**Hand-over after the customer visit**

The customer supplies automation units to machine builders, who bolt them onto their own packaging, test and machine-tending equipment. They want a small six-axis collaborative robot arm with a two-finger gripper. Volume is 800 a year.

**Work**
- Carries 3 kg at the tool flange, gripper included. Every joint reaches 180°/s.
- Reaches the table at least 550 mm from the base's axis, all round, with the gripper pointing straight down.
- Returns to a taught point within 1 mm.
- Base and tool turn on in one direction without ever unwinding. No cables outside the arm.
- Gripper opens at least 80 mm, grips with at least 30 N and keeps its grip without power.
- The load must not fall when power fails.

**Fitting in**
- At most 12 kg with gripper, so that one fitter can lift it. The foot stays within a 150 mm circle.
- The machine frames are closed underneath, so the arm is bolted down from above: four M6 on a 112 mm circle, and two 5 mm dowels on the same circle.
- Tool face to ISO 9409-1-50-4-M6. The gripper comes off with nothing to unplug. Builders' own tools need 24 V, 0.5 A.
- The customer's control box supplies 48 V, typically 130 W, 9 A at peak, with CAN and a stop line, through an M16 plug at the back of the foot.

**People and surroundings**
- Works beside people: it stops when it bumps into someone, can be led by hand from a button near the tool, and shows its state by a light seen from all sides.
- Indoors, with splashes: IP54.

## Design

## What 3 kg at arm's length asks of each joint

The links are 280 and 260 mm between axes, and the wrist adds 98 mm. With the closed gripper pointing down at table level, the tool stands about 640 mm from the base's axis.

In the worst pose the arm is level and the wrist is tipped until the pads are level with J4. The gripper takes about 0.6 kg, which leaves 2.4 kg between pads 0.30 m beyond J4. I estimate 6.1 kg of arm beyond J2, centred 0.4 m out.

J2 holds 9.81 × (2.4 × 0.84 + 0.6 × 0.74 + 6.1 × 0.4) = 48 N m.

| Joint | Holds, N m | Joint's rating, continuous / peak | Motor through gear, at 70 % |
|---|---|---|---|
| J1 | none when level | 51 / 70 | 0.75 × 100 × 0.7 = 52.5 |
| J2 | 48 | 51 / 70 | 52.5 |
| J3 | about 25 | 51 / 70 | 52.5 |
| J4 | about 9 | 10 / 28 | 0.15 × 100 × 0.7 = 10.5 |
| J5 | about 8 | 10 / 28 | 10.5 |
| J6 | less than J5 | 10 / 28 | 10.5 |

180°/s is 30 rpm, so at 100 to 1 the motors run at their rated 3,000 rpm.

## Choices that shape the arm

| Choice | Taken | Alternative | Why it loses |
|---|---|---|---|
| Gear | Strain wave, 100 to 1 | Planetary | 5 arcmin of play at J1 alone moves the tool 640 × 0.00145 = 0.9 mm, nearly the whole 1 mm allowed |
| Joint sizes | Three large, three small | Six large | Gear, bearing and motor weigh 232 g more each; three at 0.54 m add 3.7 N m and use up J2's reserve |
| Supply through joints | Slip rings | Coiled cable | It must unwind |
| Links | Extruded tube between two castings | One long casting | Its slender core, held only at the ends, can shift in pouring |
| Gripper drive | Lead screw | Rack and pinion | It runs backwards when power fails |

## A joint that is hollow from end to end

Each joint is a module with a crossed roller bearing, gear, frameless motor, brake and drive board in line. The large ones are 78 mm across at their widest and the small ones 66 mm.

A tube with a 9 mm bore turns with the output and passes back through the 12 mm bore of the motor shaft. It carries a magnet ring to the board, beside the motor's own ring. One board thus reads both sides of the gear.

Ten M4 screws hold a large output to its link. At 5.8 kN each they carry 10 × 5,800 × 0.15 × 0.016 = 139 N m by friction. The six M3 of J4 and of J5 carry 42 N m, and two dowels back them up. Their heads lie on the side that a driver reaches past the neighbouring wrist barrel.

J1's bearing takes the tilt of the whole arm. Its rating for that is still to be confirmed.

## Staying up when the power fails

A spring pushes a pin between the six spokes of a wheel on the motor shaft. A rigid stop at 3,000 rpm would overload the gear, so the wheel slips on its two dry linings. In a large joint they give 0.4 × 80 N × 2 × 0.0111 m = 0.71 N m, or 71 N m after the gear, against J2's 48. The gear's friction raises what a stop puts on the joint to an estimated 101 N m, below the gear's momentary 143.

The price is some sag. The wheel can turn up to 60° before a spoke meets the pin, which is 0.6° at the joint. That is 9 mm at the pads from J2 alone and 18 mm with J3 and J4, besides what the arm drops while the pin is on its way.

Caught while lowering at 180°/s, J2 slips further: ½ × 3.0 kg m² × 3.14² = 15 J against 101 − 48 = 53 N m takes at least 0.28 rad, or 0.23 m at the pads, as the motor's own inertia adds to it. Lowering must be slowed, or the customer asked what drop is allowed; neither is done yet.

## Power and signals past endless joints

Capsule slip rings sit in the output hubs. J1 passes up to 9 A and J2 the share of all that lies beyond it, so both have six 2 A ways a pole, at 1.5 A at most. From J3 on, four ways a pole can carry 8 A. The box lets up to 9 A through for 2 s, so the controller must keep wrists and tool below 8 A together.

The bus runs inside the links from board to board, held by clips, foam guides and ties. The stop line alone feeds the brake solenoids and wakes the gate drivers, whatever the software does.

The last board makes 24 V for an M8 tool socket and for contact rings in the flange. The gripper's spring pins press on those rings, so it has no cable to unplug.

## A grip that needs no current

An M6 × 1 screw drives a bronze nut, whose two pins swing the cranked links. Its slope, 1 / (π × 5.35) = 0.06, is below greased thread friction of about 0.1, so it holds by itself. At the motor's peak of 0.13 N m, and with friction as high as 0.15, it still pushes with about 205 N. Half of that on a 16.5 mm crank against a 48 mm link gives at least 35 N at each pad, before friction in the pivots. Parallel links keep the pads square, but the pads advance 22 mm as they close, which the controller must allow for.

The heaviest part, 2.4 kg, weighs 23.5 N, so two pads at 35 N hold it only if their friction exceeds 23.5 / 70 = 0.34; wet pads or a hard stop could let it drop on someone. Before release the flat pads need a weight limit, set by their friction when wet and by J4's hardest stop, and heavier parts need fingers that reach under them. The model still has only the flat pads, with no such fingers and no weight limit. The gripper's pinch on a finger must be checked.

## Materials and processes at 800 a year

| Pieces | Material | Process | What it asks of the shape |
|---|---|---|---|
| Base, column, arm and wrist castings | A356 | Gravity die round a sand core, machined | Rooms may be wider than their mouths; 1 mm stock on seats |
| Link tubes | 6063-T6 | Extruded, ends milled | One section throughout |
| Module housings, bearing caps, tool section, flange | 6061-T6 | Turned, drilled | Round forms |
| Output hubs and flanges, motor shafts, cable tubes | 7075-T6 | Turned, drilled | Thin walls, strong threads |
| Gripper frame, links, fingers | 6061-T6 | Milled from plate | Flat outlines, forks cut from the edge |
| Gripper nut | Phosphor bronze | Milled, tapped | Flat body |
| Brackets, screens, brake parts | 5052, S235, C45, 304 | Laser cut | Flat |
| End caps, gripper covers | PC-ABS | Injection moulded | 2 mm walls; slides form the caps' clips |
| Bands over screws | Silicone | Compression moulded | Undersize, stretched on |

Both wrist housings are one piece used twice, as each is the sleeve of one joint and the cup of the next. Gears, motors, bearings, lip seals, slip rings, solenoids and the gripper's gear motor are bought.

## Where splashes could enter

Lip seals close the outputs, O-rings the large modules, sponge rings the end caps, light and base plate, and foam the wrist passages. The flange's M6 threads are blind, 7.5 mm deep, as through holes would let splashes into the tool board's room wherever a builder's tool leaves one unused. Builders' screws may enter them by 7 mm at most. The gripper's sleeve has no seals in the model yet; it needs them at the adapter and the motor cup.

## Building and repairing it

1. Mesh each gear in sight through the open back of its housing; add shaft, motor, brake, slip ring and board (in a wrist, the last two once the module is bolted in).
2. Bolt J1 to the base, lower the column over it and fit J2.
3. Add the bonded upper arm, J3, the forearm and the wrists, plugging in each harness on the way.
4. Fit tool section, flange, gripper, light, caps and bands.

The boards of J3 to J6 lie under snap-on caps. Those of J1 and J2 are inside the column, so their modules must be unscrewed from it first.

## Check against the brief

| Target | Verdict |
|---|---|
| 800 a year | Processes chosen for it; not costed |
| 3 kg | J2 holds 48 of 51 N m on estimated masses, so the arm must be weighed before its torque counts as met. Steady work at full reach shortens its gear's life, which must be worked out for the customer's cycle; the bearings' tilt ratings are to be confirmed. The pads don't yet hold a 2.4 kg part safely |
| 180°/s | Met at rated motor speed; under full load to be tested |
| 550 mm reach | Met, about 640 |
| 1 mm repeatability | To be tested |
| Endless base and tool | Met. The elbow is limited to 163° each way by the controller, with no hard stop |
| No outside cables | Met |
| Gripper opening 80 mm | Met, 90 |
| Grip 30 N, kept without power | About 35 N; to be tested |
| Load stays up | Missed for heavy parts, which a hard stop can shake out of the flat pads. The joints hold by torque, after the sag above; J2's drop of at least 0.23 m from full speed stays open; catching a joint at full speed to be tested |
| 12 kg | Met, 10.2 estimated |
| 150 mm foot | Met, 135 |
| Bolts from above, dowels | Met: four 6.6 mm holes and two 5 mm dowel holes on 112 mm |
| ISO tool face, gripper without plugs | Met: 63 mm face, 31.5 mm recess, four M6 on 50 mm; spring contacts |
| 24 V, 0.5 A for tools | 0.6 A at the socket; its electronic fuse is to be tested |
| 48 V, 130 W typical, 9 A; CAN, stop line, M16 | Plug and wiring met; consumption to be tested |
| Stops on contact | Sensed from motor current, which gear friction blurs; to be tested. J2 alone can move the pads at 0.84 × 3.14 = 2.6 m/s, so the speed allowed near people must first be worked out from ISO/TS 15066 |
| Hand-guiding button, light all round | Button in the tool section and lamp ring on the column; leading by hand to be tested |
| IP54 | To be tested, once the gripper is sealed |

design.py (build123d, millimetres) builds the pieces and their assembly, and ends with product, the parts list, where each made piece names the folder of its shop programs. Its other words: bodies: what moves as one, the first standing still; joins: how the copies of a body hold; joints: a tree, each at 0 in the pose drawn; flexible: thin and springy; stops: copies that meet at the end of a range; loops: pins that close a linkage; couples: gears, screws, belts and cables; order: each copy with the way it comes from, and how far; show: about six seconds of the product at work; stands: false if it is held, hung or bolted down; mounted: what a wall, door or bench holds; along: threaded on before the wire is fixed; yearly: how many are made in a year; spec: the ratings, loads, sizes and flows of such a product; drives: what moves each axis; tools: tool points with their payload; unit: two parts of one bought reducer or screw; harnesses: wires and cables with their ends, holds and runs, cut to length; tolerances: datums, sizes and fits that matter, by piece. Part 1 of 4:

FILE: design.py
import math
from collections import defaultdict
from dataclasses import dataclass, replace
from functools import cache

from build123d import *


X, Y, Z = Vector(1, 0, 0), Vector(0, 1, 0), Vector(0, 0, 1)
UP = (Align.CENTER, Align.CENTER, Align.MIN)

# ---------------------------------------------------------------- axes and pose
SHOULDER_HEIGHT = 215.8
UPPER_ARM = 280
FOREARM = 260
WRIST_OFFSET = 120.6  # J5 beside J1
WRIST_PITCH = 98.3  # from one wrist seam to the next axis
TOOL_SEAM = 83.4  # from J5 to the seam between tool section and gripper
BASE_SEAM = 105
ARM_SEAM = 62  # the seams of J2 and J3 beside J1
UPPER_LEAN, FORE_LEAN, TOOL_RISE = 30, 125.5, 2  # degrees
ELBOW_LIMIT = 163  # each way from straight; near it the wrist can meet the shoulder, which the controller prevents

# ---------------------------------------------------------------- shop sizes
STOCK = 1  # left on castings for machining
TUBE_STOCK = 0.4  # inside the extrusions
FIT = 0.03  # play of a pilot, off the shaft
SEAT_FIT = 0.08  # of a module in its casting, and of a spigot in its tube
NIP = 0.03  # a roller bearing's seats are this much shorter than its rings: cap and flange clamp them and lie solid on housing and hub
PRESS = 0.02
BOND = 0.05
LEAD_IN = 0.5
PITCHES = {2.5: 0.45, 3: 0.5, 4: 0.7, 5: 0.8, 6: 1}
CLEARANCES = {2.5: 2.9, 3: 3.4, 4: 4.5, 5: 5.5, 6: 6.6}
DRILL_POINT = 118
SUNK_HEAD = 6.72  # ISO 10642 M3
SUNK = 0.3  # countersunk heads lie this far under a curved face

# ---------------------------------------------------------------- base and column
BASE_FLARE = [(67.5, 8), (64.5, 22), (58, 37), (50.7, 52), (45.3, 67), (43.5, 83)]  # radius, height
FOOT_D, FOOT_H = 126, 4
BASE_WALL, BASE_FLOOR, BASE_MOUTH = 4, 7, 74
BOLT_CIRCLE, POCKET_D, POCKET_FLOOR, POCKET_LIP, POCKET_CAST = 112, 15, 14, 25.5, 32
PLATE_D, PLATE_T, PLATE_RECESS, PLATE_CIRCLE = 92, 1.52, 3.5, 83
INLET_Z, INLET_FACE, INLET_SPOT = 30, 54, 29  # the socket at the back; its recess takes a 19 mm socket spanner, 26.1 across
COLUMN_D, COLUMN_BORE, COLUMN_TOP, COLUMN_EDGE = 86, 79, 280, 1.3
BOSS_ROOT_D, BOSS_BLEND = 83, 6
COLUMN_MOUTH = 79
BASE_BAND, BASE_RING = 23, 2.5
GRILLE_Z, GRILLE_SLOTS, GRILLE_PITCH, SLOT_W, SLOT_H = 265.5, 9, 3.4, 2, 12
MIC_Z, MIC_HOLE = 255, 3
BAFFLE, SPEAKER_T = 35.5, 5  # flat behind the grille
TOP_RING_H, TOP_FLOOR = 6.5, 2
DIFFUSER_D, DIFFUSER_TOP, DISC_D, DISC_CROWN, DISC_DOME = 80, 10.5, 66, 13.5, 180
KEY_D, KEY_DEPTH = 14, 0.5  # the shoulder button, a touch key in the middle of the disc
LIGHT_BOARD_D, LIGHT_CIRCLE, LIGHT_WINDOW, LIGHT_BOSS = 72, 54, 44, 6.5
LIGHT_PLUGS = {"J1": (-14, 0), "J2": (7, -8), "J3": (-4, -10)}  # supply, loudspeaker, microphone

# ---------------------------------------------------------------- barrels, bands and caps
BARREL_D, BARREL_BORE, BARREL_DOME, BARREL_CORNER = 88, 80, 160, 8
ARM_GAP = 0.25  # half the running gap at a seam
GROOVE_D, BAND_W = 84, 12.5
BAND_BORE = 0.99 * GROOVE_D  # the bands are stretched on
COLLAR_DEPTH, RADIAL_AT, RADIAL_SCREWS = 15, 6.4, 12  # a large module's seat
COLLAR_STEP, SEAL_LAND, SEAL_LEAD = 9, 76, 30  # its O-ring runs clear over the screw holes and up a cone into a smaller bore
WEB, SCREW_FACE = 5, 44
NECK_BLEND = 3
NECK_WALL, NECK_WALL_BLEND = 3, 2  # shuts a driven link off from its module's room, which is open at the seam
CAP_D, CAP_MOUTH, CAP_DROP = 68, 64, 5.7  # flush
CAP_WALL = 2
CLIP_L, CLIP_T, CLIP_W, CATCH, BARB, CLIP_GROOVE = 7.6, 0.9, 10, 6, 0.3, 1.8  # 1.1 % strain
BARB_RAMP = 0.3  # 45 degrees: a cap goes on with about 35 N, and a suction lifter pulls it off with about 60
CORD, CORD_ROOM, CORD_SEAT = 1.5, 1.6, 1  # sponge rings under the covers, squeezed by a third
WRIST_SEAL_T, WRIST_SEAL_GRIP, WRIST_SEAL_HOLE = 3, 0.65, 3.6
LINK_BAND_W, LINK_BAND_T = 13, 1
LINK_CROWN, LINK_CORNER = 2.5, 5.5
SOCKET_DEPTH, SOCKET_CORNER, SPIGOT_L, SPIGOT_WALL = 22, 5.5, 21, 4.5
TUBE_SCREWS = (-11, 0, 11)  # across each crowned face

# ---------------------------------------------------------------- wrist and tool section
WRIST_D, WRIST_BORE, SLEEVE_BORE = 72, 65, 67
WRIST_GAP, SADDLE_D, HORN = 0.4, 74, 12
CUP_RIM, CUP_CROWN, CUP_DOME, CUP_CORNER = 44, 55, 120, 7
CUP_MOUTH, CUP_FLOOR_D, CUP_FLANGE = 66, 63.9, 6
WRIST_WEB, WRIST_BLEND = 4, 5
FORE_NECK = [(0, 70, 1), (22, 68.5, 1), (42, 66, 0.95), (58, 63, 0.75), (74, 58, 0.3), (90, 54, 0)]  # from J4: size, roundness
TOOL_ROOM, FLANGE_T, FLANGE_PROUD, FLANGE_SCREW_CIRCLE, FLANGE_DOWEL = 50, 12, 4, 55, 3
FLANGE_D, ISO_CIRCLE, ISO_RECESS, ISO_RECESS_DEPTH, ISO_PIN = 63, 50, 31.5, 6.2, 6  # ISO 9409-1-50-4-M6
TARGET_D, TARGET_HEAD, TARGET_HEAD_T = 14, 16, 2  # the sealed contact target that shuts the middle of the flange
CONTACTS, CONTACT_PITCH, CONTACT_GAP = 4, 2.2, 1.2  # its rings, and how far the gripper's spring pins stand out when they press on them
FLANGE_TURN, TOOL_BOARD_TURN = 45, 67.5  # from the button side to the first tool screw, and from that to the board
BUTTON_AT, BUTTON_TURN, BUTTON_FACE, BUTTON_DEPTH = 64, 6, 34, 10
TOOL_SOCKET_AT, TOOL_SOCKET_L, SOCKET_FACE, PLUG_COLLAR = 68, 8.5, 35, 3.5
DIMPLES, DIMPLE_D, DIMPLE_DEPTH, DIMPLE_AT = 6, 5, 0.5, 8

# ---------------------------------------------------------------- what holds the bus
P_CLIP_BORE, P_CLIP_W, P_CLIP_T, P_CLIP_REACH, P_CLIP_AT = 4, 6.4, 0.8, 6.5, 26.5  # on the back of each large output's web
GUIDE_T, GUIDE_GRIP, GUIDE_HOLE, GUIDE_AT = 4, 0.8, 4, 0.6  # a foam bulkhead, at this share of each link tube's length
TIE_SEAT, TIE_SCREW_AT, TIE_FOOT = CUP_FLANGE - 0.3, 30.2, 33.5  # in each wrist cup
TIE_POST_AT, TIE_POST_W, TIE_POST_T, TIE_POST_TOP, TIE_AT = 26.3, 6.5, 0.61, 23, 19
TIE_SLOT_L, TIE_SLOT_W = 3.2, 1.5  # for a cable tie of 2.5 x 1
GUARD_AT, GUARD_END = 36.8, -4  # the leg between the bus and the next link's turning sleeve


@dataclass(frozen=True)
class Link:
    depth: float  # in the plane of the arm
    width: float  # over the crowned sides
    start: float  # tube ends, from the inner axis
    end: float
    middle: float  # beside J1

    @property
    def length(self):
        return self.end - self.start

    @property
    def socket(self):
        return self.depth - 7, self.width - 10


UPPER = Link(depth=52, width=41, start=47.5, end=232.5, middle=106)
FORE = Link(depth=54, width=36, start=48, end=171, middle=25)


@dataclass(frozen=True)
class Knuckle:
    link: Link
    crown: float  # from the seam to the top of the cap
    driven: bool  # bolted to a module's output; else it holds the module

    @property
    def neck(self):
        return abs(self.link.middle - ARM_SEAM)

    @property
    def cap_seat(self):
        return self.crown - CAP_DROP


SHOULDER = Knuckle(UPPER, crown=69.5, driven=True)
ELBOW = Knuckle(UPPER, crown=71.5, driven=False)
ROOT = Knuckle(FORE, crown=60.5, driven=True)

# ---------------------------------------------------------------- joint modules: z runs back from the output face
CAP_FRONT, HOUSING_FRONT, ROLLER_FRONT, ROLLER_BACK, HUB_BACK = 2, 5, 6, 16, 20
NOSE_L, ROLLER_D, SEAL_W = 3, 3.8, 4
SEAL_FRONT, SEAL_COLLAR, SEAL_SHOULDER, SEAL_RELIEF = 0.8, 4, 1.2, 0.5  # the output seal is pressed flush, onto a shoulder that stands clear of the inner ring
LIP_RAMP = (0.7, 1.5)  # leads its lip onto the flange
TUBE_D, TUBE_BORE, TUBE_FLANGE, TUBE_PILOT = 11, 9, 3, 2.5
SHAFT_D, SHAFT_BORE, GENERATOR_BORE = 15, 12, 14.5
GENERATOR_SEAT = GENERATOR_BORE + 2 * PRESS  # an H7/u6 press fit: the wave generator is ordered with an H7 bore
REAR_JOURNAL = SHAFT_D - 0.02  # the rear bearing slides on by hand, with retaining compound
BALL_OD, BALL_W, BALL_SPLIT, BALL_LIP = 24, 5, 17.9, 21  # 6802, sealed
CARRIER_GAP, CARRIER_LIP, CARRIER_STOP, PRELOAD_ROOM = 0.7, 0.8, 2, 1  # of the front bearing, which floats
RETAINER_T, RETAINER_D, RETAINER_CIRCLE, RETAINER_NIP = 0.61, 38, 32, 0.2  # of the rear bearing, which is fixed
TUBE_SEAL_D, GENERATOR_BOSS = 17, (20, 4.5)
BOSS_PIN, BOSS_PIN_L, BOSS_PIN_DEPTH = 3, 8, 5.2  # three between flexspline and hub
BOSS_PIN_PLAY, BOSS_PIN_POSITION = 0.04, 0.02  # the flexspline is ordered with this play in its pin holes; the hub's tight ones lie in zones of this diameter
BOSS_TURN = 60  # sets the flexspline's screws and pins between the link's screws
ROTOR_OVER = 0.5
WINDING_GAP, REAR_SPIGOT = 1, 1.2  # the rear plate stands clear of the windings, and centres in the housing's bore
BRAKE_ROOM, BRAKE_DEPTH = 40.4, 6.7
LEAD_WALL = 0.8  # the least between the brake room and the motor's leads
SHEET = 1.9
STAR_D, STAR_ROOT, STAR_T, SPOKES, SPOKE_W = 39, 31, 1.52, 6, 4
# The brake wheel's dry linings (friction 0.4, mean radius 11.1) slip on two keyed discs at 0.71 N m, in a wrist at 0.22. The springs are squeezed
# 3.8 mm, so the stack's tolerance of 0.4 moves that by a tenth. With the gear's own friction a stop loads the joint with 101 and 32 N m.
CLUTCH_D, CLUTCH_T, LINING_BORE, LINING_T, SHAFT_FLATS = 26, 0.91, 18, 0.5, 14
SHIM_T, SHIM_D, BRAKE_SPRING = 0.5, 20, 1.5
CIRCLIP_T, CIRCLIP_GROOVE, CIRCLIP_SLOT = 1, 14.3, 1.1  # DIN 471 15 x 1
WAIST, WAIST_WALL = (18, 41), 3
O_RING, O_RING_DEPTH, O_RING_SLOT, O_RING_AT = 1, 0.8, 1.3, 56  # squeezed by a fifth
PIN_AT, PIN_D, PIN_TRAVEL, SOLENOID_D, SOLENOID_L = 18, 3, 2.5, 11, 17
SOLENOID_NOSE, SOLENOID_NECK = 2, (8, 3)
POST_CIRCLE, POST_H = 45, 5
BOARD_D, BOARD_T, BOARD_HOLE, BOARD_SLOT = 60, 1.6, 9.6, 6.6
LEAD_NOTCH, BUS_NOTCH = 8, 26.5
SLIP_D, SLIP_SEAT, SLIP_STUB = 12.5, 17, 6  # a capsule slip ring lies in the output hub, against this shoulder
LEAD_TUBE_D, LEAD_TUBE_WALL, LEAD_TUBE_FLATS, LEAD_TUBE_FLAT_L = 7.938, 1.5, 7, 3  # 5/16 inch tube; it holds the capsule's stub still and shields its leads
LEAD_TUBE_BORE = LEAD_TUBE_D - 2 * LEAD_TUBE_WALL
TIE_BAR_AT, TIE_BAR_W = 9, 2.5  # on the slip ring's bracket
CODE_DISC, CODE_T, CODE_GAP = (19, 26), 1.5, 2.6  # the motor's four-pole ring gives the two heads 28 mT along its rim and 57 along the axis
MAGNET_D, MAGNET_T, MAGNET_GAP, MAGNET_HEAD = 17, 2, 1.3, 10.5  # the output's two-pole ring gives them 35 and 70
RATIO = 100
DRIVE_PLUGS = {"J1": (-19, 1.5), "J2": (19, 0), "J3": (0, -12), "J4": (-10.2, 22.8), "J5": (10.2, 22.8)}  # bus, slip ring, motor, brake, light


@dataclass(frozen=True)
class Module:
    name: str
    seam: float  # where the link's seam crosses it
    collar: float
    body: float
    roller: tuple  # crossed roller bearing: bore, pitch circle, outside
    cap_screw: float
    nose: float
    link_screws: tuple  # angles, thread, circle
    dowels: tuple  # their angles on that circle
    washer: tuple  # the hard ring under their heads: bore, outside, thickness
    gear: tuple  # circular spline: outside, width, screws, their circle
    teeth: float  # pitch diameter
    cup: float  # flexspline's boss face to the circular spline
    boss: tuple  # flexspline's boss: diameter, thickness, thread, circle of screws, circle of pins
    wall: float  # between gear and motor
    stator: tuple  # outside, bore, stack, end winding, slots
    rotor: tuple  # outside, bore, poles
    bearing: float  # from the stator's stack to the rear bearing
    lead: float  # radius at which the phase leads leave
    notch: float  # radius at which their notch ends
    torque: tuple  # rated and peak, N m

    @property
    def spline_z(self):
        return HUB_BACK + self.cup

    @property
    def wall_z(self):
        return self.spline_z + self.gear[1]

    @property
    def front_bearing_z(self):
        return self.wall_z + CARRIER_GAP + CARRIER_LIP + PRELOAD_ROOM

    @property
    def carrier(self):
        return self.teeth + 2

    @property
    def stack_z(self):
        return self.wall_z + self.wall + 1 + self.stator[3]

    @property
    def winding_z(self):
        return self.stack_z + self.stator[2] + self.stator[3]

    @property
    def rear_bearing_z(self):
        return self.stack_z + self.stator[2] + self.bearing

    @property
    def retainer_z(self):
        return self.rear_bearing_z + BALL_W

    @property
    def rear_z(self):
        return self.winding_z + WINDING_GAP + REAR_SPIGOT

    @property
    def screen_z(self):
        return self.retainer_z + BRAKE_DEPTH

    @property
    def plate_notch(self):
        return max(self.notch, BRAKE_ROOM / 2 + LEAD_WALL)

    @property
    def board_z(self):
        return self.screen_z + SHEET + POST_H

    @property
    def lead_tube_z(self):
        return self.board_z + BOARD_T + POST_H + PLATE_T + 0.5

    @property
    def star_z(self):
        return self.retainer_z + CIRCLIP_T + CLUTCH_T + LINING_T

    @property
    def circlip_z(self):
        return self.star_z + STAR_T + LINING_T + CLUTCH_T + BRAKE_SPRING + SHIM_T

    @property
    def collar_z(self):
        return self.seam + (COLLAR_DEPTH if self.name == "Large" else WRIST_GAP)


LARGE = Module("Large", seam=43, collar=78, body=70, roller=(40, 52, 65), cap_screw=3, nose=20, link_screws=(range(18, 360, 36), 4, 32), dowels=(0,), washer=(22, 42, 1.21),
               gear=(60, 6.5, 12, 54), teeth=43.2, cup=21.4, boss=(27.2, 3.6, 5, 20, 22), wall=5.5,
               stator=(60, 43, 15, 4.5, 24), rotor=(41.8, 33, 20), bearing=2, lead=25.5, notch=22.5, torque=(51, 70))
SMALL = Module("Small", seam=52, collar=66, body=50, roller=(30, 42, 55), cap_screw=2.5, nose=16, link_screws=(range(105, 256, 30), 3, 23), dowels=(-80, 80), washer=(16, 30, 0.91),
               gear=(50, 6, 6, 44), teeth=35.6, cup=18.5, boss=(23, 3, 3, 18, 18), wall=4.5,
               stator=(40, 25.5, 12, 3.5, 12), rotor=(24.7, 17, 14), bearing=2.5, lead=23, notch=19.5, torque=(10, 28))
MOUNT_CIRCLE = 58  # a small module's six screws
CLAMP_SCREWS, CLAMP_CIRCLE, CLAMP_SUNK = (-30, 30), 24, 3.2  # a wrist's link screws lie on the side that its saddle leaves open; these two close the circle in its flange
LINK_DOWEL, LINK_DOWEL_L, LINK_DOWEL_DEPTH = 2.5, 16, 6.5  # sets a link's angle on its output
# The link screws, class 12.9, pull 5.8 kN each (wrist 4.1) through washer ring, web and flange into the hub. Their friction carries 139 N m, in a wrist 42,
# where two fitted dowels carry 37 more.


@dataclass(frozen=True)
class Capsule:
    name: str
    ways: int  # of 2 A each
    length: float
    per_pole: int  # ways side by side in each pole of the 48 V bus


CAPSULE, LONG_CAPSULE = Capsule("Slip ring", ways=12, length=20, per_pole=4), Capsule("Long slip ring", ways=18, length=28, per_pole=6)

# ---------------------------------------------------------------- gripper: distances from its seam
ADAPTER_T, ADAPTER_SPIGOT, ADAPTER_BORE, GRIP_BORE, GRIP_ROOM, GRIP_SCREW_AT = 12, 5, 25.3, 66, 64, 7.5
PIN_BLOCK_D, PIN_BLOCK_T, PIN_BLOCK_FACE = 16, 4, FLANGE_PROUD - ISO_RECESS_DEPTH + CONTACT_GAP
HOLDER_D, HOLDER_BORE, HOLDER_GRIP, HOLDER_SLOT_W, HOLDER_SLOT_DEPTH = 25, 13, 4, 3.175, 7.5
SLEEVE_START, BULKHEAD, BULKHEAD_T, SLEEVE_END = 1, 51, 4, 57.5
GRIP_SOCKET_AT = 28
GRIP_MOTOR_D, GRIP_MOTOR_L, GRIP_MOTOR_BOSS, GRIP_MOTOR_CIRCLE, GRIP_SHAFT = 22, 58, 12, 17, 4
MOTOR_FACE, MOTOR_CUP_D, MOTOR_CUP_T = 67, 26, 3
MOTOR_BACK = MOTOR_FACE - GRIP_MOTOR_L
FRAME_SEAT = BULKHEAD + BULKHEAD_T + MOTOR_CUP_T
GRIP_BOARD_D, GRIP_BOARD_HOLE, GRIP_POST_CIRCLE = 63, 30, 54
TOOL_BOARD_D, TOOL_BOARD_HOLE, TOOL_POST_CIRCLE = 46, 4, 37
TOOL_PLUGS = {"J1": (15.8, 1.5), "J2": (3.3, 17), "J3": (-14.5, -6.5), "J4": (-6, 16.5)}  # bus, gripper, socket, button
GRIP_PLUGS = {"J1": (0, -23), "J2": (25, 0), "J3": (-20, 0)}  # tool board, motor, socket
DRIVE_PIVOT, GUIDE_PIVOT = (27, 110.5), (16, 133.5)
LINK_L, LINK_OPEN, LINK_W, PIVOT_D = 48, 58, 8, 4
STROKE = 90
FRAME_T, FRAME_WINDOW, FRAME_FOOT, FRAME_SCREW = 8, 14, 23, 18.5
DRIVE_LINK_T, GUIDE_LINK_T, FINGER_T, TONGUE_T, SIDE_PLAY = 14, 27, 18, 9, 0.2
FINGER_L, FINGER_TIP, PAD_T, PAD_L, PAD_W = 55, 7, 2, 23, 15
NUT_PIN, NUT_L, NUT_BOSS_W, NUT_BOSS_T, LEAD_SCREW = 10.5, 10, 9, 11, 6
COVER_COLLAR = 65.5
COVER_ROWS = [(64.5, 35, 35, 2), (69, 31.3, 28, 2.1), (74.5, 28.8, 22.8, 2.4), (81, 28.3, 20.2, 2.8), (90, 30.6, 19.3, 3.2),
              (100, 34.5, 19, 3.5), (112, 36, 19, 3.6), (124, 34, 18.8, 3.8), (134, 28.5, 18.3, 4), (142, 20, 17.5, 4), (147, 10, 16.5, 4)]  # along, half width, height, fullness
COVER_WINDOW = [(98, -1), (98.5, 8), (124, 14.2), (150, 14.2), (150, -1)]  # along, height
COVER_POST, COVER_SCREW_AT, COVER_FLOOR, COVER_MARK_AT = 7, 134.5, 2.4, 108

FINGER_PIVOT = (DRIVE_PIVOT[0] + LINK_L * math.sin(math.radians(LINK_OPEN)), DRIVE_PIVOT[1] + LINK_L * math.cos(math.radians(LINK_OPEN)))
KNUCKLE_STEP = (GUIDE_PIVOT[0] - DRIVE_PIVOT[0], GUIDE_PIVOT[1] - DRIVE_PIVOT[1])
LINK_SWING = LINK_OPEN - math.degrees(math.asin((FINGER_PIVOT[0] - DRIVE_PIVOT[0] - STROKE / 2) / LINK_L))
NUT_TRAVEL = 2 * (DRIVE_PIVOT[0] - NUT_PIN) * math.tan(math.radians(LINK_SWING / 2))
NUT_OPEN = DRIVE_PIVOT[1] + NUT_TRAVEL / 2
FRAME_BAR = NUT_OPEN + NUT_L / 2  # stops the nut
PAD_SEAT = STROKE / 2 + PAD_T - FINGER_PIVOT[0]


# ================================================================ sketches and holes that many pieces share
def polar(radius, angle, z=0):
    return Vector(radius * math.cos(math.radians(angle)), radius * math.sin(math.radians(angle)), z)


def circle_of(diameter, count, z, start=0):
    return [polar(diameter / 2, start + 360 * k / count, z) for k in range(count)]


def C(size=LEAD_IN):
    return chamfer, size


def R(size):
    return fillet, size


def outline(corners, plane=Plane.XZ):
    """A closed sketch through corners (u, v); a third entry, C() or R(), breaks that corner."""
    with BuildSketch(plane) as sketch:
        with BuildLine():
            Polyline(*[corner[:2] for corner in corners], close=True)
        make_face()
        for u, v, (operation, size) in (corner for corner in corners if len(corner) > 2):
            operation(sketch.vertices().sort_by_distance((u, v, 0))[0], size)
    return sketch.sketch


def ring(bore, outside, z0, z1):
    """Half section of a plain ring or disc about z."""
    return outline([(bore / 2, z0), (outside / 2, z0), (outside / 2, z1), (bore / 2, z1)])


def pilot(d, z0, z1):
    """Half section of a bore about z, with a lead-in at its mouth z0."""
    return outline([(0, z0), (d / 2 + LEAD_IN, z0), (d / 2, z0 + LEAD_IN), (d / 2, z1), (0, z1)])


def domed(diameter, z0, crown, dome, corner):
    """Half section of a barrel about z that ends in a shallow dome."""
    with BuildSketch(Plane.XZ) as sketch:
        with Locations((0, z0)):
            Rectangle(diameter / 2, crown - z0 + 1, align=Align.MIN)
        with Locations((0, crown - dome)):
            Circle(dome, mode=Mode.INTERSECT)
        if corner:
            fillet(sketch.vertices().group_by(Axis.X)[-1].sort_by(Axis.Y)[-1], corner)
    return sketch.sketch


def along_x(z=0):
    """The plane for half sections (radius, x) about a level axis at height z."""
    return Plane((0, 0, z), x_dir=Z, z_dir=Y)


@dataclass
class Holes:
    """Like holes. Each mouth is a point and the way in."""
    name: str
    mouths: list
    d: float
    depth: float
    through: bool = True
    pitch: float = 0  # tapped, if it has one
    reamed: bool = False
    flat: bool = False  # a shallow spot with a flat floor
    sink: float = 0  # countersink's diameter at the mouth
    counterbore: tuple = ()  # diameter, depth

    @property
    def drill(self):
        return round(self.d - 0.2, 1) if self.reamed else round(self.d - self.pitch + 0.001, 2 if self.d < 3 else 1)

    @property
    def drill_depth(self):
        return self.depth + (0 if self.through else 2 * self.pitch + 0.8 * self.reamed)

    def seats(self, below=0):
        """Where the screws of these holes stand."""
        return [Plane(at + way * below, z_dir=-way).location for at, way in self.mouths]


def facing(points, way):
    return [(Vector(point), way) for point in points]


def radial(diameter, count, z, start=0, frame=Plane.XY):
    turns = [start + 360 * k / count for k in range(count)]
    return [(frame.from_local_coords(polar(diameter / 2, a, z)), frame.origin - frame.from_local_coords(polar(1, a))) for a in turns]


def tapped(name, mouths, size, depth, through=False, pitch=0):
    return Holes(name, mouths, size, depth, through, pitch or PITCHES[size])


def clear(name, mouths, size, depth, **more):
    return Holes(name, mouths, CLEARANCES[size], depth, **more)


def drill(patterns):
    """Cuts the patterns of holes into the part being built."""
    for holes in patterns:
        r, mouth = holes.d / 2, -0.3
        if holes.counterbore:
            wide, deep = holes.counterbore
            corners = [(wide / 2, mouth), (wide / 2, deep), (r, deep)]
        elif holes.sink:
            corners = [(holes.sink / 2 - mouth, mouth), (r, holes.sink / 2 - r)]
        else:
            corners = [(r, mouth)]
        corners.append((r, holes.depth))
        if holes.drill_depth > holes.depth:
            corners += [(holes.drill / 2, holes.depth), (holes.drill / 2, holes.drill_depth)]
        point = 0 if holes.through or holes.flat else holes.drill / 2 / math.tan(math.radians(DRILL_POINT / 2))
        tool = Solid.revolve(outline([(0, mouth), *corners, (0, holes.drill_depth + point)]).face(), 360, Axis.Z)
        with Locations(*[Plane(at, z_dir=way) for at, way in holes.mouths]):
            add(tool, mode=Mode.SUBTRACT)


def threads(patterns):
    return [{"male": False, "d": holes.d, "pitch": holes.pitch, "from": list(at), "to": list(at + way * holes.depth)}
            for holes in patterns if holes.pitch for at, way in holes.mouths]


def clip_seat(mouth, seat):
    """Half section of the bore under a cap's seat, with the sponge ring's rebate and the groove where the clips catch."""
    r, top, low = mouth / 2, seat - CATCH, seat - CATCH - CLIP_GROOVE
    return outline([(SCREW_FACE / 2, seat + 8), (r + CORD_ROOM, seat + 8), (r + CORD_ROOM, seat - CORD_SEAT), (r, seat - CORD_SEAT), (r, top),
                    (r + BARB + 0.2, top), (r + BARB + 0.2, low), (SCREW_FACE / 2, low)])


def module_seat():
    """Half section of a large module's stepped seat."""
    r, land = LARGE.collar / 2, SEAL_LAND / 2
    cone = COLLAR_STEP + (r - land) / math.tan(math.radians(SEAL_LEAD))
    return outline([(0, ARM_GAP), (r + LEAD_IN, ARM_GAP), (r, ARM_GAP + LEAD_IN), (r, COLLAR_STEP), (land, cone), (land, COLLAR_DEPTH), (0, COLLAR_DEPTH)])


def output_seat(m, room, gap, web):
    """Half sections of the room in which a link takes a module, and of the pilot of its hub."""
    return [pilot(room, gap, m.seam), pilot(m.nose, m.seam, m.seam + web + 2)]


def link_circle(m, z):
    return [polar(m.link_screws[2] / 2, angle, z) for angle in m.link_screws[0]]


def clamp_circle(z):
    return [polar(CLAMP_CIRCLE / 2, angle, z) for angle in CLAMP_SCREWS]


def output_holes(m, frame=Plane.XY, web=WEB):
    """A link's screws and dowels on a module's output. In frame, z runs from the seam into the link."""
    _, size, circle = m.link_screws
    world = lambda points: facing(map(frame.from_local_coords, points), frame.z_dir)
    return [clear("output screws", world(link_circle(m, m.seam)), size, web),
            Holes("dowel hole", world([polar(circle / 2, angle, m.seam) for angle in m.dowels]), LINK_DOWEL + (FIT if m is SMALL else 0.1), web, reamed=m is SMALL)]


def p_clip_hole(frame=Plane.XY):
    """In a large output's web; the screw's thread locker seals it. Frame as for output_holes"""
    return tapped("P-clip screw", facing([frame.from_local_coords((P_CLIP_AT, P_CLIP_REACH, LARGE.seam))], frame.z_dir), 2.5, WEB + STOCK, through=True)


def collar_holes(frame=Plane.XY):
    """The screws round a large module, under the band."""
    return clear("module screws", radial(GROOVE_D, RADIAL_SCREWS, RADIAL_AT, 15, frame), 3, (GROOVE_D - LARGE.collar) / 2 + 0.2, sink=SUNK_HEAD + 2 * SUNK)


# ================================================================ base
BASE_FRAME = Plane((0, 0, BASE_SEAM), x_dir=X, z_dir=-Z)
BASE_CLIP_FRAME = Plane(BASE_FRAME.origin, x_dir=-Y, z_dir=-Z)
BASE_WEB = BASE_SEAM - LARGE.seam


@cache
def base_flare(inset=0):
    flare = [(r - inset, z) for r, z in BASE_FLARE]
    top = BASE_SEAM - ARM_GAP + STOCK
    with BuildPart() as bell:
        with BuildSketch(Plane.XZ):
            with BuildLine():
                Spline(*flare, tangents=[(-0.05, 1), (-0.03, 1)])
                Polyline(flare[-1], (COLUMN_D / 2 - 0.1 - inset, top), (0, top), (0, -STOCK), (FOOT_D / 2 - inset, -STOCK),
                         (FOOT_D / 2 + 0.5 - inset, FOOT_H), (flare[0][0] - 0.3, FOOT_H), flare[0])
            make_face()
        revolve(axis=Axis.Z)
    return bell.part


@cache
def base_skin():
    with BuildPart() as skin:
        add(base_flare())
        with Locations(*circle_of(BOLT_CIRCLE, 4, POCKET_CAST, 45)):
            Cone(POCKET_D / 2 - 1.6, POCKET_D / 2 - STOCK, 30, align=UP, mode=Mode.SUBTRACT)
    return skin.part


@cache
def base_room():
    under = BASE_WEB - WEB - STOCK
    with BuildPart() as room:
        add(base_flare(BASE_WALL))
        revolve(ring(0, 2 * FOOT_D, BASE_FLOOR + 2, under), Axis.Z, mode=Mode.INTERSECT)
        with Locations(*circle_of(BOLT_CIRCLE + 2, 4, 0, 45)):  # walls round the bolt pockets
            Cylinder(POCKET_D / 2 + BASE_WALL + 1.5, BASE_WEB, align=UP, mode=Mode.SUBTRACT)
        with Locations((0, INLET_FACE + 3, 0)):  # pad behind the socket
            Box(INLET_SPOT + 6, 20, BASE_WEB, align=UP, mode=Mode.SUBTRACT)
        revolve(outline([(0, -STOCK), (BASE_MOUTH / 2, -STOCK), (BASE_MOUTH / 2, 20), (LARGE.nose / 2 - 1.5, 20), (LARGE.nose / 2 - 1.5, BASE_WEB + STOCK),
                         (BARREL_BORE / 2 - 1.5, BASE_WEB + STOCK, R(2)), (BARREL_BORE / 2 - 1.5, BASE_SEAM + 2), (0, BASE_SEAM + 2)]), Axis.Z)
    return room.part


def base_holes():
    return [*output_holes(LARGE, BASE_FRAME),
            clear("table bolts", facing(circle_of(BOLT_CIRCLE, 4, 0, 45), Z), 6, POCKET_FLOOR + 1),
            Holes("table dowels", facing(circle_of(BOLT_CIRCLE, 2, 0), Z), 5, 5, through=False, reamed=True),
            tapped("plate screws", facing(circle_of(PLATE_CIRCLE, 4, PLATE_RECESS), Z), 3, BASE_FLOOR + 2 - PLATE_RECESS, through=True),
            tapped("socket thread", [(Vector(0, INLET_FACE, INLET_Z), -Y)], 16, 7, through=True, pitch=1.5),
            Holes("bolt pockets", facing(circle_of(BOLT_CIRCLE, 4, BASE_WEB, 45), -Z), POCKET_D - 2, BASE_WEB - POCKET_FLOOR, through=False, flat=True,
                  counterbore=(POCKET_D, BASE_WEB - POCKET_LIP)),
            p_clip_hole(BASE_CLIP_FRAME)]


def make_base():
    with BuildPart() as base:
        add(base_skin())
        add(base_room(), mode=Mode.SUBTRACT)
        for cut in (ring(0, 2 * FOOT_D, -5, 0), ring(0, PLATE_D + 0.6, -5, PLATE_RECESS), ring(0, SCREW_FACE, 30, BASE_WEB - WEB),
                    *[BASE_FRAME.location * cut for cut in output_seat(LARGE, LARGE.collar + 1, ARM_GAP, WEB)], ring(0, FOOT_D, BASE_SEAM - ARM_GAP, BASE_SEAM + 5),
                    ring(GROOVE_D, FOOT_D, BASE_SEAM - BASE_RING, BASE_SEAM + 5), ring(0, BASE_MOUTH + 2 * CORD_ROOM, 0, PLATE_RECESS + CORD_SEAT)):
            revolve(cut, Axis.Z, mode=Mode.SUBTRACT)
        with Locations(Plane((0, INLET_FACE, INLET_Z), z_dir=Y)):
            Cylinder(INLET_SPOT / 2, 20, align=UP, mode=Mode.SUBTRACT)
        drill(base_holes())
    return base.part


def make_base_plate():
    with BuildPart() as plate:
        with BuildSketch():
            Circle(PLATE_D / 2)
            with PolarLocations(PLATE_CIRCLE / 2, 4):
                Circle(CLEARANCES[3] / 2, mode=Mode.SUBTRACT)
        extrude(amount=PLATE_T)
    return plate.part


# ================================================================ column
J1_SEAT = Plane((0, 0, BASE_SEAM), x_dir=-X, z_dir=Z)
J2_SEAT = Plane((ARM_SEAM, 0, SHOULDER_HEIGHT), x_dir=-Z, z_dir=-X)


def crease(part, inside):
    """The edges of a part whose points all pass the test."""
    return [edge for edge in part.edges() if all(inside(edge @ t) for t in (0, 0.3, 0.5, 0.7, 1))]


@cache
def column_skin():
    with BuildPart() as skin:
        with Locations(Location((0, 0, BASE_SEAM + ARM_GAP - STOCK), (0, 0, 180))):
            Cylinder(COLUMN_D / 2, COLUMN_TOP - BASE_SEAM - ARM_GAP + 2 * STOCK, align=UP)
        face = ARM_SEAM - ARM_GAP + STOCK
        mouth = BOSS_ROOT_D + (BARREL_D - BOSS_ROOT_D) * face / (ARM_SEAM - BAND_W)
        revolve(outline([(0, 0), (BOSS_ROOT_D / 2, 0), (mouth / 2, face), (0, face)], along_x(SHOULDER_HEIGHT)), Axis((0, 0, SHOULDER_HEIGHT), X))
        fillet(skin.edges().filter_by(GeomType.BSPLINE), BOSS_BLEND)
    return skin.part


@cache
def column_room():
    seat, bore, mouth = SEAL_LAND / 2 - STOCK, COLUMN_BORE / 2, COLUMN_MOUTH / 2 - STOCK
    with BuildPart() as room:
        low = BASE_SEAM + COLLAR_DEPTH
        revolve(outline([(0, BASE_SEAM - 2), (seat, BASE_SEAM - 2), (seat, low + 3), (bore, low + 9), (bore, COLUMN_TOP - 10), (mouth, COLUMN_TOP - 7),
                         (mouth, COLUMN_TOP + 2), (0, COLUMN_TOP + 2)], Plane.XZ.rotated((0, 0, 180))), Axis.Z)
        extrude(outline([(-BAFFLE, MIC_Z - 5), (-BAFFLE, COLUMN_TOP + 3), (-COLUMN_D / 2, COLUMN_TOP + 3), (-COLUMN_D / 2, MIC_Z - 17)], Plane.YZ),
                COLUMN_D / 2, both=True, mode=Mode.SUBTRACT)
        revolve(outline([(0, 0), (seat, 0), (seat, ARM_SEAM + 2), (0, ARM_SEAM + 2)], along_x(SHOULDER_HEIGHT)), Axis((0, 0, SHOULDER_HEIGHT), X))
    return room.part


def grille_slots():
    return [((k - (GRILLE_SLOTS - 1) / 2) * GRILLE_PITCH, GRILLE_Z) for k in range(GRILLE_SLOTS)]


def column_holes():
    return [collar_holes(J1_SEAT), collar_holes(J2_SEAT), Holes("microphone hole", [(Vector(0, -COLUMN_D / 2, MIC_Z), Y)], MIC_HOLE, COLUMN_D / 2 - BAFFLE)]


def make_column():
    with BuildPart() as column:
        add(column_skin())
        add(column_room(), mode=Mode.SUBTRACT)
        for seat, band in ((J1_SEAT, BASE_BAND), (J2_SEAT, BAND_W)):
            for cut in (ring(0, BARREL_D + 6, -3, ARM_GAP), module_seat(), ring(GROOVE_D, BARREL_D + 6, -3, band)):
                revolve(seat.location * cut, Axis(seat.origin, seat.z_dir), mode=Mode.SUBTRACT)
        r = COLUMN_D / 2
        revolve(outline([(0, COLUMN_TOP), (r - COLUMN_EDGE, COLUMN_TOP), (r + 1, COLUMN_TOP - COLUMN_EDGE - 1), (r + 1, COLUMN_TOP + 3), (0, COLUMN_TOP + 3)]), Axis.Z, mode=Mode.SUBTRACT)
        revolve(clip_seat(COLUMN_MOUTH, COLUMN_TOP), Axis.Z, mode=Mode.SUBTRACT)
        with BuildSketch(Plane.XZ.offset(BAFFLE - 1)):
            with Locations(*grille_slots()):
                SlotOverall(SLOT_H, SLOT_W, rotation=90)
        extrude(amount=10, mode=Mode.SUBTRACT)
        drill(column_holes())
    return column.part


# ================================================================ link tubes
def link_section(link, plane=Plane.XY, inset=0):
    """Flat front and back, crowned sides; u is the depth."""
    u, v = link.depth / 2, link.width / 2
    with BuildSketch(plane) as section:
        with BuildLine():
            for side in (1, -1):
                ThreePointArc((side * u, side * (v - LINK_CROWN)), (0, side * v), (-side * u, side * (v - LINK_CROWN)))
                Line((side * u, LINK_CROWN - v), (side * u, v - LINK_CROWN))
        make_face()
        fillet(section.vertices(), LINK_CORNER)
        if inset:
            offset(amount=-inset)
    return section.sketch


def socket_section(link, plane=Plane.XY, inset=0):
    with BuildSketch(plane) as section:
        RectangleRounded(link.socket[0] - 2 * inset, link.socket[1] - 2 * inset, max(SOCKET_CORNER - inset, 3))
    return section.sketch


def tube_holes(link):
    radius = (link.depth ** 2 / 4 + LINK_CROWN ** 2) / (2 * LINK_CROWN)
    skin = lambda u: link.width / 2 - LINK_BAND_T - u * u / (2 * radius)
    mouths = [(Vector(u, side * skin(u), z), Y * -side) for z in (LINK_BAND_W / 2, link.length - LINK_BAND_W / 2) for side in (1, -1) for u in TUBE_SCREWS]
    return [clear("spigot screws", mouths, 3, 4.5, sink=SUNK_HEAD + 2 * SUNK)]


def link_tube(link):
    with BuildPart() as tube:
        extrude(link_section(link, inset=LINK_BAND_T), link.length)
        extrude(link_section(link, Plane.XY.offset(LINK_BAND_W)), link.length - 2 * LINK_BAND_W)
        extrude(socket_section(link, inset=TUBE_STOCK), link.length, mode=Mode.SUBTRACT)
        for end in (Plane.XY, Plane(Z * link.length, x_dir=X, z_dir=-Z)):
            extrude(socket_section(link, end), SOCKET_DEPTH, mode=Mode.SUBTRACT)
            extrude(socket_section(link, end, -LEAD_IN), LEAD_IN, taper=45, mode=Mode.SUBTRACT)
        drill(tube_holes(link))
    return tube.part


def make_upper_arm_tube():
    return link_tube(UPPER)


def make_forearm_tube():
    return link_tube(FORE)


# ================================================================ shoulder and elbow castings: z from the seam, x along the link
def across(x, z):
    """The plane across a neck."""
    return Plane((x, 0, z), x_dir=Y, z_dir=X)


def spigot_holes(link, start, z):
    mouths = [(Vector(start + LINK_BAND_W / 2, u, z + side * (link.socket[1] - SEAT_FIT) / 2), Z * -side) for side in (1, -1) for u in TUBE_SCREWS]
    return tapped("spigot threads", mouths, 3, SPIGOT_WALL + 0.3, through=True)


def spigot_waste(link, start, z):
    """What is milled off round a spigot."""
    with BuildPart() as waste:
        extrude(link_section(link, across(start, z), -3), SPIGOT_L + 3)
        extrude(socket_section(link, across(start, z), SEAT_FIT / 2), SPIGOT_L - LEAD_IN, mode=Mode.SUBTRACT)
        extrude(socket_section(link, across(start + SPIGOT_L - LEAD_IN, z), SEAT_FIT / 2), LEAD_IN, taper=45, mode=Mode.SUBTRACT)
    return waste.part


@cache
def knuckle_skin(k):
    with BuildPart() as skin:
        revolve(Rot(0, 0, 180) * domed(BARREL_D, ARM_GAP - STOCK, k.crown, BARREL_DOME, BARREL_CORNER), Axis.Z)
        extrude(link_section(k.link, across(10, k.neck)), k.link.start + STOCK - 10)
        fillet(crease(skin.part, lambda p: p.X > 10 and math.hypot(p.X, p.Y) < BARREL_D / 2 + 0.1), NECK_BLEND)
        extrude(socket_section(k.link, across(k.link.start, k.neck), -STOCK), SPIGOT_L + STOCK)
    return skin.part


@cache
def knuckle_room(k):
    bore, mouth, lip = BARREL_BORE / 2, CAP_MOUTH / 2 - STOCK, k.cap_seat - CATCH - 1
    front, back, wall = LARGE.seam - STOCK, LARGE.seam + WEB + STOCK, bore + NECK_WALL
    if not k.driven:
        seat = SEAL_LAND / 2 - STOCK
        corners = [(seat, -2), (seat, COLLAR_DEPTH + 3), (bore, COLLAR_DEPTH + 9), (bore, lip, R(4)), (mouth, lip)]
    else:
        corners = [(bore, -2), (bore, front, R(2)), (LARGE.nose / 2 - 1.5, front), (LARGE.nose / 2 - 1.5, back)]
        corners += [(bore, back, R(3)), (bore, lip, R(3)), (mouth, lip)] if lip > back + 7 else [(mouth, back)]
    with BuildPart() as room:
        extrude(socket_section(k.link, across(34, k.neck), SPIGOT_WALL), k.link.start + SPIGOT_L + 2 - 34)
        if k.driven:
            revolve(Rot(0, 0, 180) * outline([(0, 0), (wall, 0), (wall, back, R(NECK_WALL)), (0, back)]), Axis.Z, mode=Mode.SUBTRACT)
            fillet(room.edges(Select.NEW).filter_by_position(Axis.Z, 0, back - 0.5), NECK_WALL_BLEND)
        revolve(Rot(0, 0, 180) * outline([(0, -2), *corners, (mouth, k.crown + 2), (0, k.crown + 2)]), Axis.Z)
        if k is ROOT:  # the harness dives from under the cap, over that wall, into the neck
            floor = LARGE.seam + NECK_WALL
            extrude(outline([(26, back + 0.5), (34.5, floor), (wall, floor, R(4)), (wall, k.neck), (k.link.start, k.neck), (k.link.start, back + 2, R(10)), (26, back + 4)]), 5, both=True)
    return room.part


def knuckle_holes(k):
    return [spigot_holes(k.link, k.link.start, k.neck), *([*output_holes(LARGE), p_clip_hole()] if k.driven else [collar_holes()])]

def knuckle(k):
    cuts = [ring(0, BARREL_D + 2, -3, ARM_GAP), ring(GROOVE_D, BARREL_D + 2, -3, BAND_W), ring(0, CAP_D + 0.3, k.cap_seat, k.crown + 1), clip_seat(CAP_MOUTH, k.cap_seat)]
    if k.driven:
        cuts += [*output_seat(LARGE, LARGE.collar + 1, 0, WEB), ring(0, SCREW_FACE, LARGE.seam + WEB, k.crown)]
    else:
        cuts.append(module_seat())
    with BuildPart() as casting:
        add(knuckle_skin(k))
        add(knuckle_room(k), mode=Mode.SUBTRACT)
        for cut in cuts:
            revolve(Rot(0, 0, 180) * cut, Axis.Z, mode=Mode.SUBTRACT)
        add(spigot_waste(k.link, k.link.start, k.neck), mode=Mode.SUBTRACT)
        drill(knuckle_holes(k))
    return casting.part


def make_shoulder_knuckle():
    return knuckle(SHOULDER)


def make_elbow_housing():
    return knuckle(ELBOW)


def make_forearm_root():
    return knuckle(ROOT)


# ================================================================ wrist castings: z from the seam into the cup, x toward the link before
J4_SEAM = WRIST_OFFSET - WRIST_PITCH
FORE_NECK_Z, FORE_NECK_L = J4_SEAM - FORE.middle, FOREARM - FORE.end
SLEEVE_FRAME = Plane((WRIST_PITCH, 0, 0), x_dir=Z, z_dir=-X)
SLEEVE_WEB = WRIST_PITCH - SMALL.seam


def saddle(stock=0):
    """The room in which the next link's sleeve turns."""
    with BuildPart() as room:
        with BuildSketch(Plane.XY.offset(WRIST_GAP - stock)):
            Circle(SADDLE_D / 2 - stock)
            with Locations((HORN - stock, 0)):
                Rectangle(WRIST_D - HORN, WRIST_D + 16, align=(Align.MAX, Align.CENTER))
        extrude(amount=-WRIST_D / 2 - 6)
    return room.part


def cup_skin():
    return Rot(0, 0, 180) * ring(0, WRIST_D, -CUP_RIM, CUP_RIM + STOCK)


def cup_room():
    pilot = SMALL.body / 2 - 1.5
    return Rot(0, 0, 180) * outline([(0, -2), (pilot, -2), (pilot, CUP_FLANGE + STOCK), (WRIST_BORE / 2, CUP_FLANGE + STOCK, R(1)), (WRIST_BORE / 2, CUP_RIM - 12),
                                     (CUP_MOUTH / 2 - STOCK, CUP_RIM - 8), (CUP_MOUTH / 2 - STOCK, CUP_RIM + 2), (0, CUP_RIM + 2)])


def mount_holes():
    return clear("module screws", facing(circle_of(MOUNT_CIRCLE, 6, CUP_FLANGE, 30), -Z), 3, CUP_FLANGE - WRIST_GAP)


def tie_seat(end):
    """The room over a tie post's cast seat, from the module's pilot outward."""
    start, width = SMALL.body / 2 - 5, TIE_POST_W + 3
    return Pos(start, 0, TIE_SEAT) * Solid.make_box(end - start, width, CUP_FLANGE, Plane((0, -width / 2, 0)))


def tie_post_hole():
    return tapped("tie post screw", facing([(TIE_SCREW_AT, 0, WRIST_GAP)], Z), 2.5, TIE_SEAT - WRIST_GAP, through=True)


def machine_cup():
    add(saddle(), mode=Mode.SUBTRACT)
    for cut in (pilot(SMALL.body, WRIST_GAP, CUP_RIM), ring(0, CUP_FLOOR_D, CUP_FLANGE, CUP_RIM), ring(0, SADDLE_D, CUP_RIM, CUP_RIM + 3), clip_seat(CUP_MOUTH, CUP_RIM)):
        revolve(Rot(0, 0, 180) * cut, Axis.Z, mode=Mode.SUBTRACT)


def neck_section(x, size, roundness, section, wall=0):
    """Between the forearm's section and a circle."""
    rim = section.face().outer_wire()
    with BuildSketch(across(x, FORE_NECK_Z * (1 - roundness))) as sketch:
        points = []
        for angle in range(-90, 270, 9):
            way = polar(1, angle)
            plain = rim.distance_to_with_closest_points(Edge.make_line((0, 0), way * WRIST_D))[1].length
            points.append(way * (plain + (size / 2 - wall - plain) * roundness))
        with BuildLine():
            Spline(*points, periodic=True)
        make_face()
    return sketch.sketch


@cache
def forearm_end_skin():
    with BuildPart() as skin:
        loft([neck_section(*row, link_section(FORE)) for row in FORE_NECK])
        revolve(cup_skin(), Axis.Z)
        extrude(socket_section(FORE, across(FORE_NECK_L, FORE_NECK_Z), -STOCK), SPIGOT_L + STOCK)
        add(saddle(STOCK), mode=Mode.SUBTRACT)
        split(bisect_by=Plane.XY.offset(-WRIST_D / 2 - 3))
    return skin.part


@cache
def forearm_end_room():
    with BuildPart() as room:
        loft([neck_section(*row, link_section(FORE, inset=4), 4) for row in FORE_NECK[:-1]])
        revolve(ring(0, SADDLE_D + 7, -WRIST_D, CUP_FLANGE + 3), Axis.Z, mode=Mode.SUBTRACT)  # the wall behind the saddle
        add(tie_seat(TIE_FOOT + 1.5))
        revolve(cup_room(), Axis.Z)
        extrude(socket_section(FORE, across(60, FORE_NECK_Z), SPIGOT_WALL), FORE_NECK_L + SPIGOT_L + 2 - 60)
    return room.part


def forearm_end_holes():
    return [spigot_holes(FORE, FORE_NECK_L, FORE_NECK_Z), mount_holes(), tie_post_hole()]


def make_forearm_end():
    with BuildPart() as casting:
        add(forearm_end_skin())
        add(forearm_end_room(), mode=Mode.SUBTRACT)
        machine_cup()
        add(spigot_waste(FORE, FORE_NECK_L, FORE_NECK_Z), mode=Mode.SUBTRACT)
        drill(forearm_end_holes())
    return casting.part


@cache
def wrist_skin():
    end = WRIST_PITCH - WRIST_GAP + STOCK
    with BuildPart() as skin:
        revolve(cup_skin(), Axis.Z)
        revolve(outline([(0, 0), (WRIST_D / 2 - 0.5, 0), (WRIST_D / 2, end), (0, end)], along_x()), Axis.X)
        fillet(skin.edges().filter_by(GeomType.BSPLINE), WRIST_BLEND)
        split(bisect_by=Plane.XY.offset(WRIST_GAP - STOCK))  # the blend ends at the seam; beyond it the sleeve is plain
        with BuildPart():
            revolve(outline([(0, 0), (WRIST_D / 2 - 0.5, 0), (WRIST_D / 2, end), (0, end)], along_x()), Axis.X)
            split(bisect_by=Plane.XY.offset(WRIST_GAP - STOCK), keep=Keep.BOTTOM)
            add(saddle(STOCK), mode=Mode.SUBTRACT)
    return skin.part


@cache
def wrist_room():
    back, front, nose = SLEEVE_WEB - WRIST_WEB, SLEEVE_WEB + STOCK, SMALL.nose / 2 - 1.5
    with BuildPart() as room:
        revolve(outline([(0, 0), (WRIST_BORE / 2 - 1, 0), (WRIST_BORE / 2 - 1, back, R(2)), (nose, back), (nose, front), (WRIST_BORE / 2, front, R(2)),
                         (WRIST_BORE / 2, WRIST_PITCH + 2), (0, WRIST_PITCH + 2)], along_x()), Axis.X)
        revolve(ring(0, WRIST_D - 2, -WRIST_D, CUP_FLANGE + 3), Axis.Z, mode=Mode.SUBTRACT)  # the module's flange runs right round
        add(tie_seat(WRIST_D / 2 + 1.5))
        revolve(cup_room(), Axis.Z)
    return room.part


def wrist_holes():
    return [*output_holes(SMALL, SLEEVE_FRAME, WRIST_WEB), mount_holes(), tie_post_hole()]


def make_wrist_housing():
    with BuildPart() as casting:
        add(wrist_skin())
        add(wrist_room(), mode=Mode.SUBTRACT)
        machine_cup()
        for cut in (ring(0, SADDLE_D, -3, WRIST_GAP), *output_seat(SMALL, SLEEVE_BORE, WRIST_GAP, WRIST_WEB)):
            revolve(SLEEVE_FRAME.location * cut, Axis.X, mode=Mode.SUBTRACT)
        drill(wrist_holes())
    return casting.part


# ================================================================ tool section: z from its seam toward the flange
FLANGE_BACK = TOOL_SEAM + FLANGE_PROUD - FLANGE_T
BUTTON_MOUTH = radial(WRIST_D, 1, BUTTON_AT, -BUTTON_TURN)
TOOL_SOCKET_MOUTH = radial(WRIST_D, 1, TOOL_SOCKET_AT, -90)


def socket_hole(mouth, depth, thread, pitch):
    return Holes("socket", mouth, thread, depth, pitch=pitch, counterbore=(12, WRIST_D / 2 - SOCKET_FACE))


def flange_dowel(z, turn=0):
    return polar(FLANGE_SCREW_CIRCLE / 2, 180 - turn, z)


def tool_section_profile():
    r, web, end = WRIST_D / 2, SMALL.seam + WRIST_WEB, TOOL_SEAM - WRIST_GAP
    return outline([(SLEEVE_BORE / 2, WRIST_GAP, C()), (r, WRIST_GAP, C(0.3)), (r, end, C()), (FLANGE_D / 2, end, C()), (FLANGE_D / 2, FLANGE_BACK),
                    (TOOL_ROOM / 2, FLANGE_BACK), (TOOL_ROOM / 2, web), (SMALL.nose / 2, web, C()), (SMALL.nose / 2, SMALL.seam, C()), (SLEEVE_BORE / 2, SMALL.seam)])


def tool_section_holes():
    wall = (WRIST_D - TOOL_ROOM) / 2 + 1
    return [*output_holes(SMALL, web=WRIST_WEB), clear("clamp screws", facing(clamp_circle(SMALL.seam), Z), 3, WRIST_WEB),
            tapped("flange screws", facing(circle_of(FLANGE_SCREW_CIRCLE, 4, FLANGE_BACK, 22.5), -Z), 3, 7),
            Holes("flange dowel", facing([flange_dowel(FLANGE_BACK)], -Z), FLANGE_DOWEL - PRESS, 4.5, through=False, reamed=True),
            Holes("button", BUTTON_MOUTH, 12, wall, pitch=0.75, counterbore=(14.5, WRIST_D / 2 - BUTTON_FACE)), socket_hole(TOOL_SOCKET_MOUTH, wall, 10, 0.75),
            Holes("dimples", radial(WRIST_D, DIMPLES, DIMPLE_AT, 30 - BUTTON_TURN), DIMPLE_D, DIMPLE_DEPTH, through=False, flat=True)]


def turned(profile, patterns=()):
    with BuildPart() as piece:
        revolve(profile, Axis.Z)
        drill(patterns)
    return piece.part


def make_tool_section():
    return turned(tool_section_profile(), tool_section_holes())


def tool_flange_profile():  # ISO 9409-1-50-4-M6
    r, floor = (FLANGE_D - FIT) / 2, FLANGE_T - ISO_RECESS_DEPTH
    bore, head, seat = TARGET_D / 2, TARGET_HEAD / 2, floor - TARGET_HEAD_T
    return outline([(bore, 0, C()), (r, 0, C()), (r, FLANGE_T, C(0.3)), (ISO_RECESS / 2, FLANGE_T, C()), (ISO_RECESS / 2, floor), (head, floor, C(0.3)), (head, seat), (bore, seat, C(0.3))])


def tool_flange_holes():
    return [clear("flange screws", facing(circle_of(FLANGE_SCREW_CIRCLE, 4, FLANGE_T, 22.5 - FLANGE_TURN), -Z), 3, FLANGE_T, counterbore=(6, 7.5)),
            tapped("tool screws", facing(circle_of(ISO_CIRCLE, 4, FLANGE_T), -Z), 6, 7.5),  # blind: an unused one lets no splash in
            Holes("tool pin", facing([polar(ISO_CIRCLE / 2, 45, FLANGE_T)], -Z), ISO_PIN, 7, through=False, reamed=True),
            Holes("flange dowel", facing([flange_dowel(0, FLANGE_TURN)], Z), FLANGE_DOWEL + FIT, 4.5, through=False, reamed=True),
            tapped("board posts", facing(circle_of(TOOL_POST_CIRCLE, 3, 0, TOOL_BOARD_TURN - 45), Z), 2.5, 6)]


def make_tool_flange():
    return turned(tool_flange_profile(), tool_flange_holes())


# ================================================================ caps, light and bands
def clips(mouth, root):
    """Four snap arms that hang from height root to below a cap's seat at z = 0"""
    r = mouth / 2 - 0.1
    with BuildPart() as arms:
        revolve(outline([(r - CLIP_T - 0.015 * (root + CLIP_L), root), (r + 1.5, root), (r + 1.5, 0), (r, 0), (r, 0.1 - CATCH),
                         (mouth / 2 + BARB, -CATCH - BARB_RAMP), (mouth / 2 + BARB, -CATCH - BARB_RAMP - 0.3), (r - 0.15, -CLIP_L), (r - CLIP_T, -CLIP_L)]), Axis.Z)
        with BuildSketch(Plane.YZ):
            with Locations((mouth / 4, 0), (-mouth / 4, 0)):
                Trapezoid(CLIP_W, 20, 91)
        extrude(amount=mouth, both=True, mode=Mode.INTERSECT)
    return arms.part


def make_arm_cap():
    with BuildPart() as cap:
        revolve(domed(CAP_D, 0, CAP_DROP, BARREL_DOME, 0), Axis.Z)
        revolve(domed(CAP_MOUTH - 1, -1, CAP_DROP - CAP_WALL, BARREL_DOME - CAP_WALL, 0), Axis.Z, mode=Mode.SUBTRACT)
        add(clips(CAP_MOUTH, 1))
    return cap.part


def make_wrist_cap():
    with BuildPart() as cap:
        revolve(domed(WRIST_D, 0, CUP_CROWN - CUP_RIM, CUP_DOME, CUP_CORNER), Axis.Z)
        revolve(domed(CUP_MOUTH + 0.5, -1, CUP_CROWN - CUP_RIM - CAP_WALL, CUP_DOME - CAP_WALL, CUP_CORNER - CAP_WALL), Axis.Z, mode=Mode.SUBTRACT)
        add(clips(CUP_MOUTH, 4.55))
    return cap.part


def make_top_ring():
    r = COLUMN_D / 2
    with BuildPart() as top:
        revolve(outline([(LIGHT_WINDOW / 2, 0), (r, 0), (r - 0.15, TOP_RING_H, R(2)), (DIFFUSER_D / 2 + 0.15, TOP_RING_H),
                         (DIFFUSER_D / 2 + 0.05, TOP_FLOOR), (LIGHT_WINDOW / 2, TOP_FLOOR)]), Axis.Z)
        add(clips(COLUMN_MOUTH, 0.8))
        with Locations(*circle_of(LIGHT_CIRCLE, 3, -LIGHT_BOSS, 90)):  # bosses for the board's screws
            Cone(2.35, 2.5, LIGHT_BOSS, align=UP)
            Cylinder(0.85, LIGHT_BOSS + TOP_FLOOR, align=UP, mode=Mode.SUBTRACT)
    return top.part


def make_light_diffuser():
    r, seat = DIFFUSER_D / 2, DIFFUSER_TOP - CAP_WALL
    return turned(outline([(r - 2, TOP_FLOOR), (r, TOP_FLOOR), (r - 0.1, TOP_RING_H + 1), (DISC_D / 2 + 1, DIFFUSER_TOP), (DISC_D / 2 + 0.1, DIFFUSER_TOP),
                           (DISC_D / 2 + 0.1, seat), (DISC_D / 2 - 2.5, seat), (DISC_D / 2 - 2.5, seat - 1.5), (r - 4, seat - 1.5), (r - 2.1, TOP_RING_H - 0.5)]))


def make_top_disc():
    seat = DIFFUSER_TOP - CAP_WALL
    with BuildPart() as disc:
        revolve(domed(DISC_D, seat, DISC_CROWN, DISC_DOME, 0), Axis.Z)
        revolve(domed(DISC_D - 5, seat - 1, DISC_CROWN - CAP_WALL, DISC_DOME, 0), Axis.Z, mode=Mode.SUBTRACT)
        with Locations((0, 0, DISC_CROWN - KEY_DEPTH)):
            Cone(KEY_D / 2 - KEY_DEPTH, KEY_D / 2, KEY_DEPTH, align=UP, mode=Mode.SUBTRACT)
    return disc.part


def make_joint_band():
    return turned(ring(BAND_BORE, BARREL_D, ARM_GAP, BAND_W))


def make_column_band():
    return turned(ring(BAND_BORE, COLUMN_D, ARM_GAP, BASE_BAND))
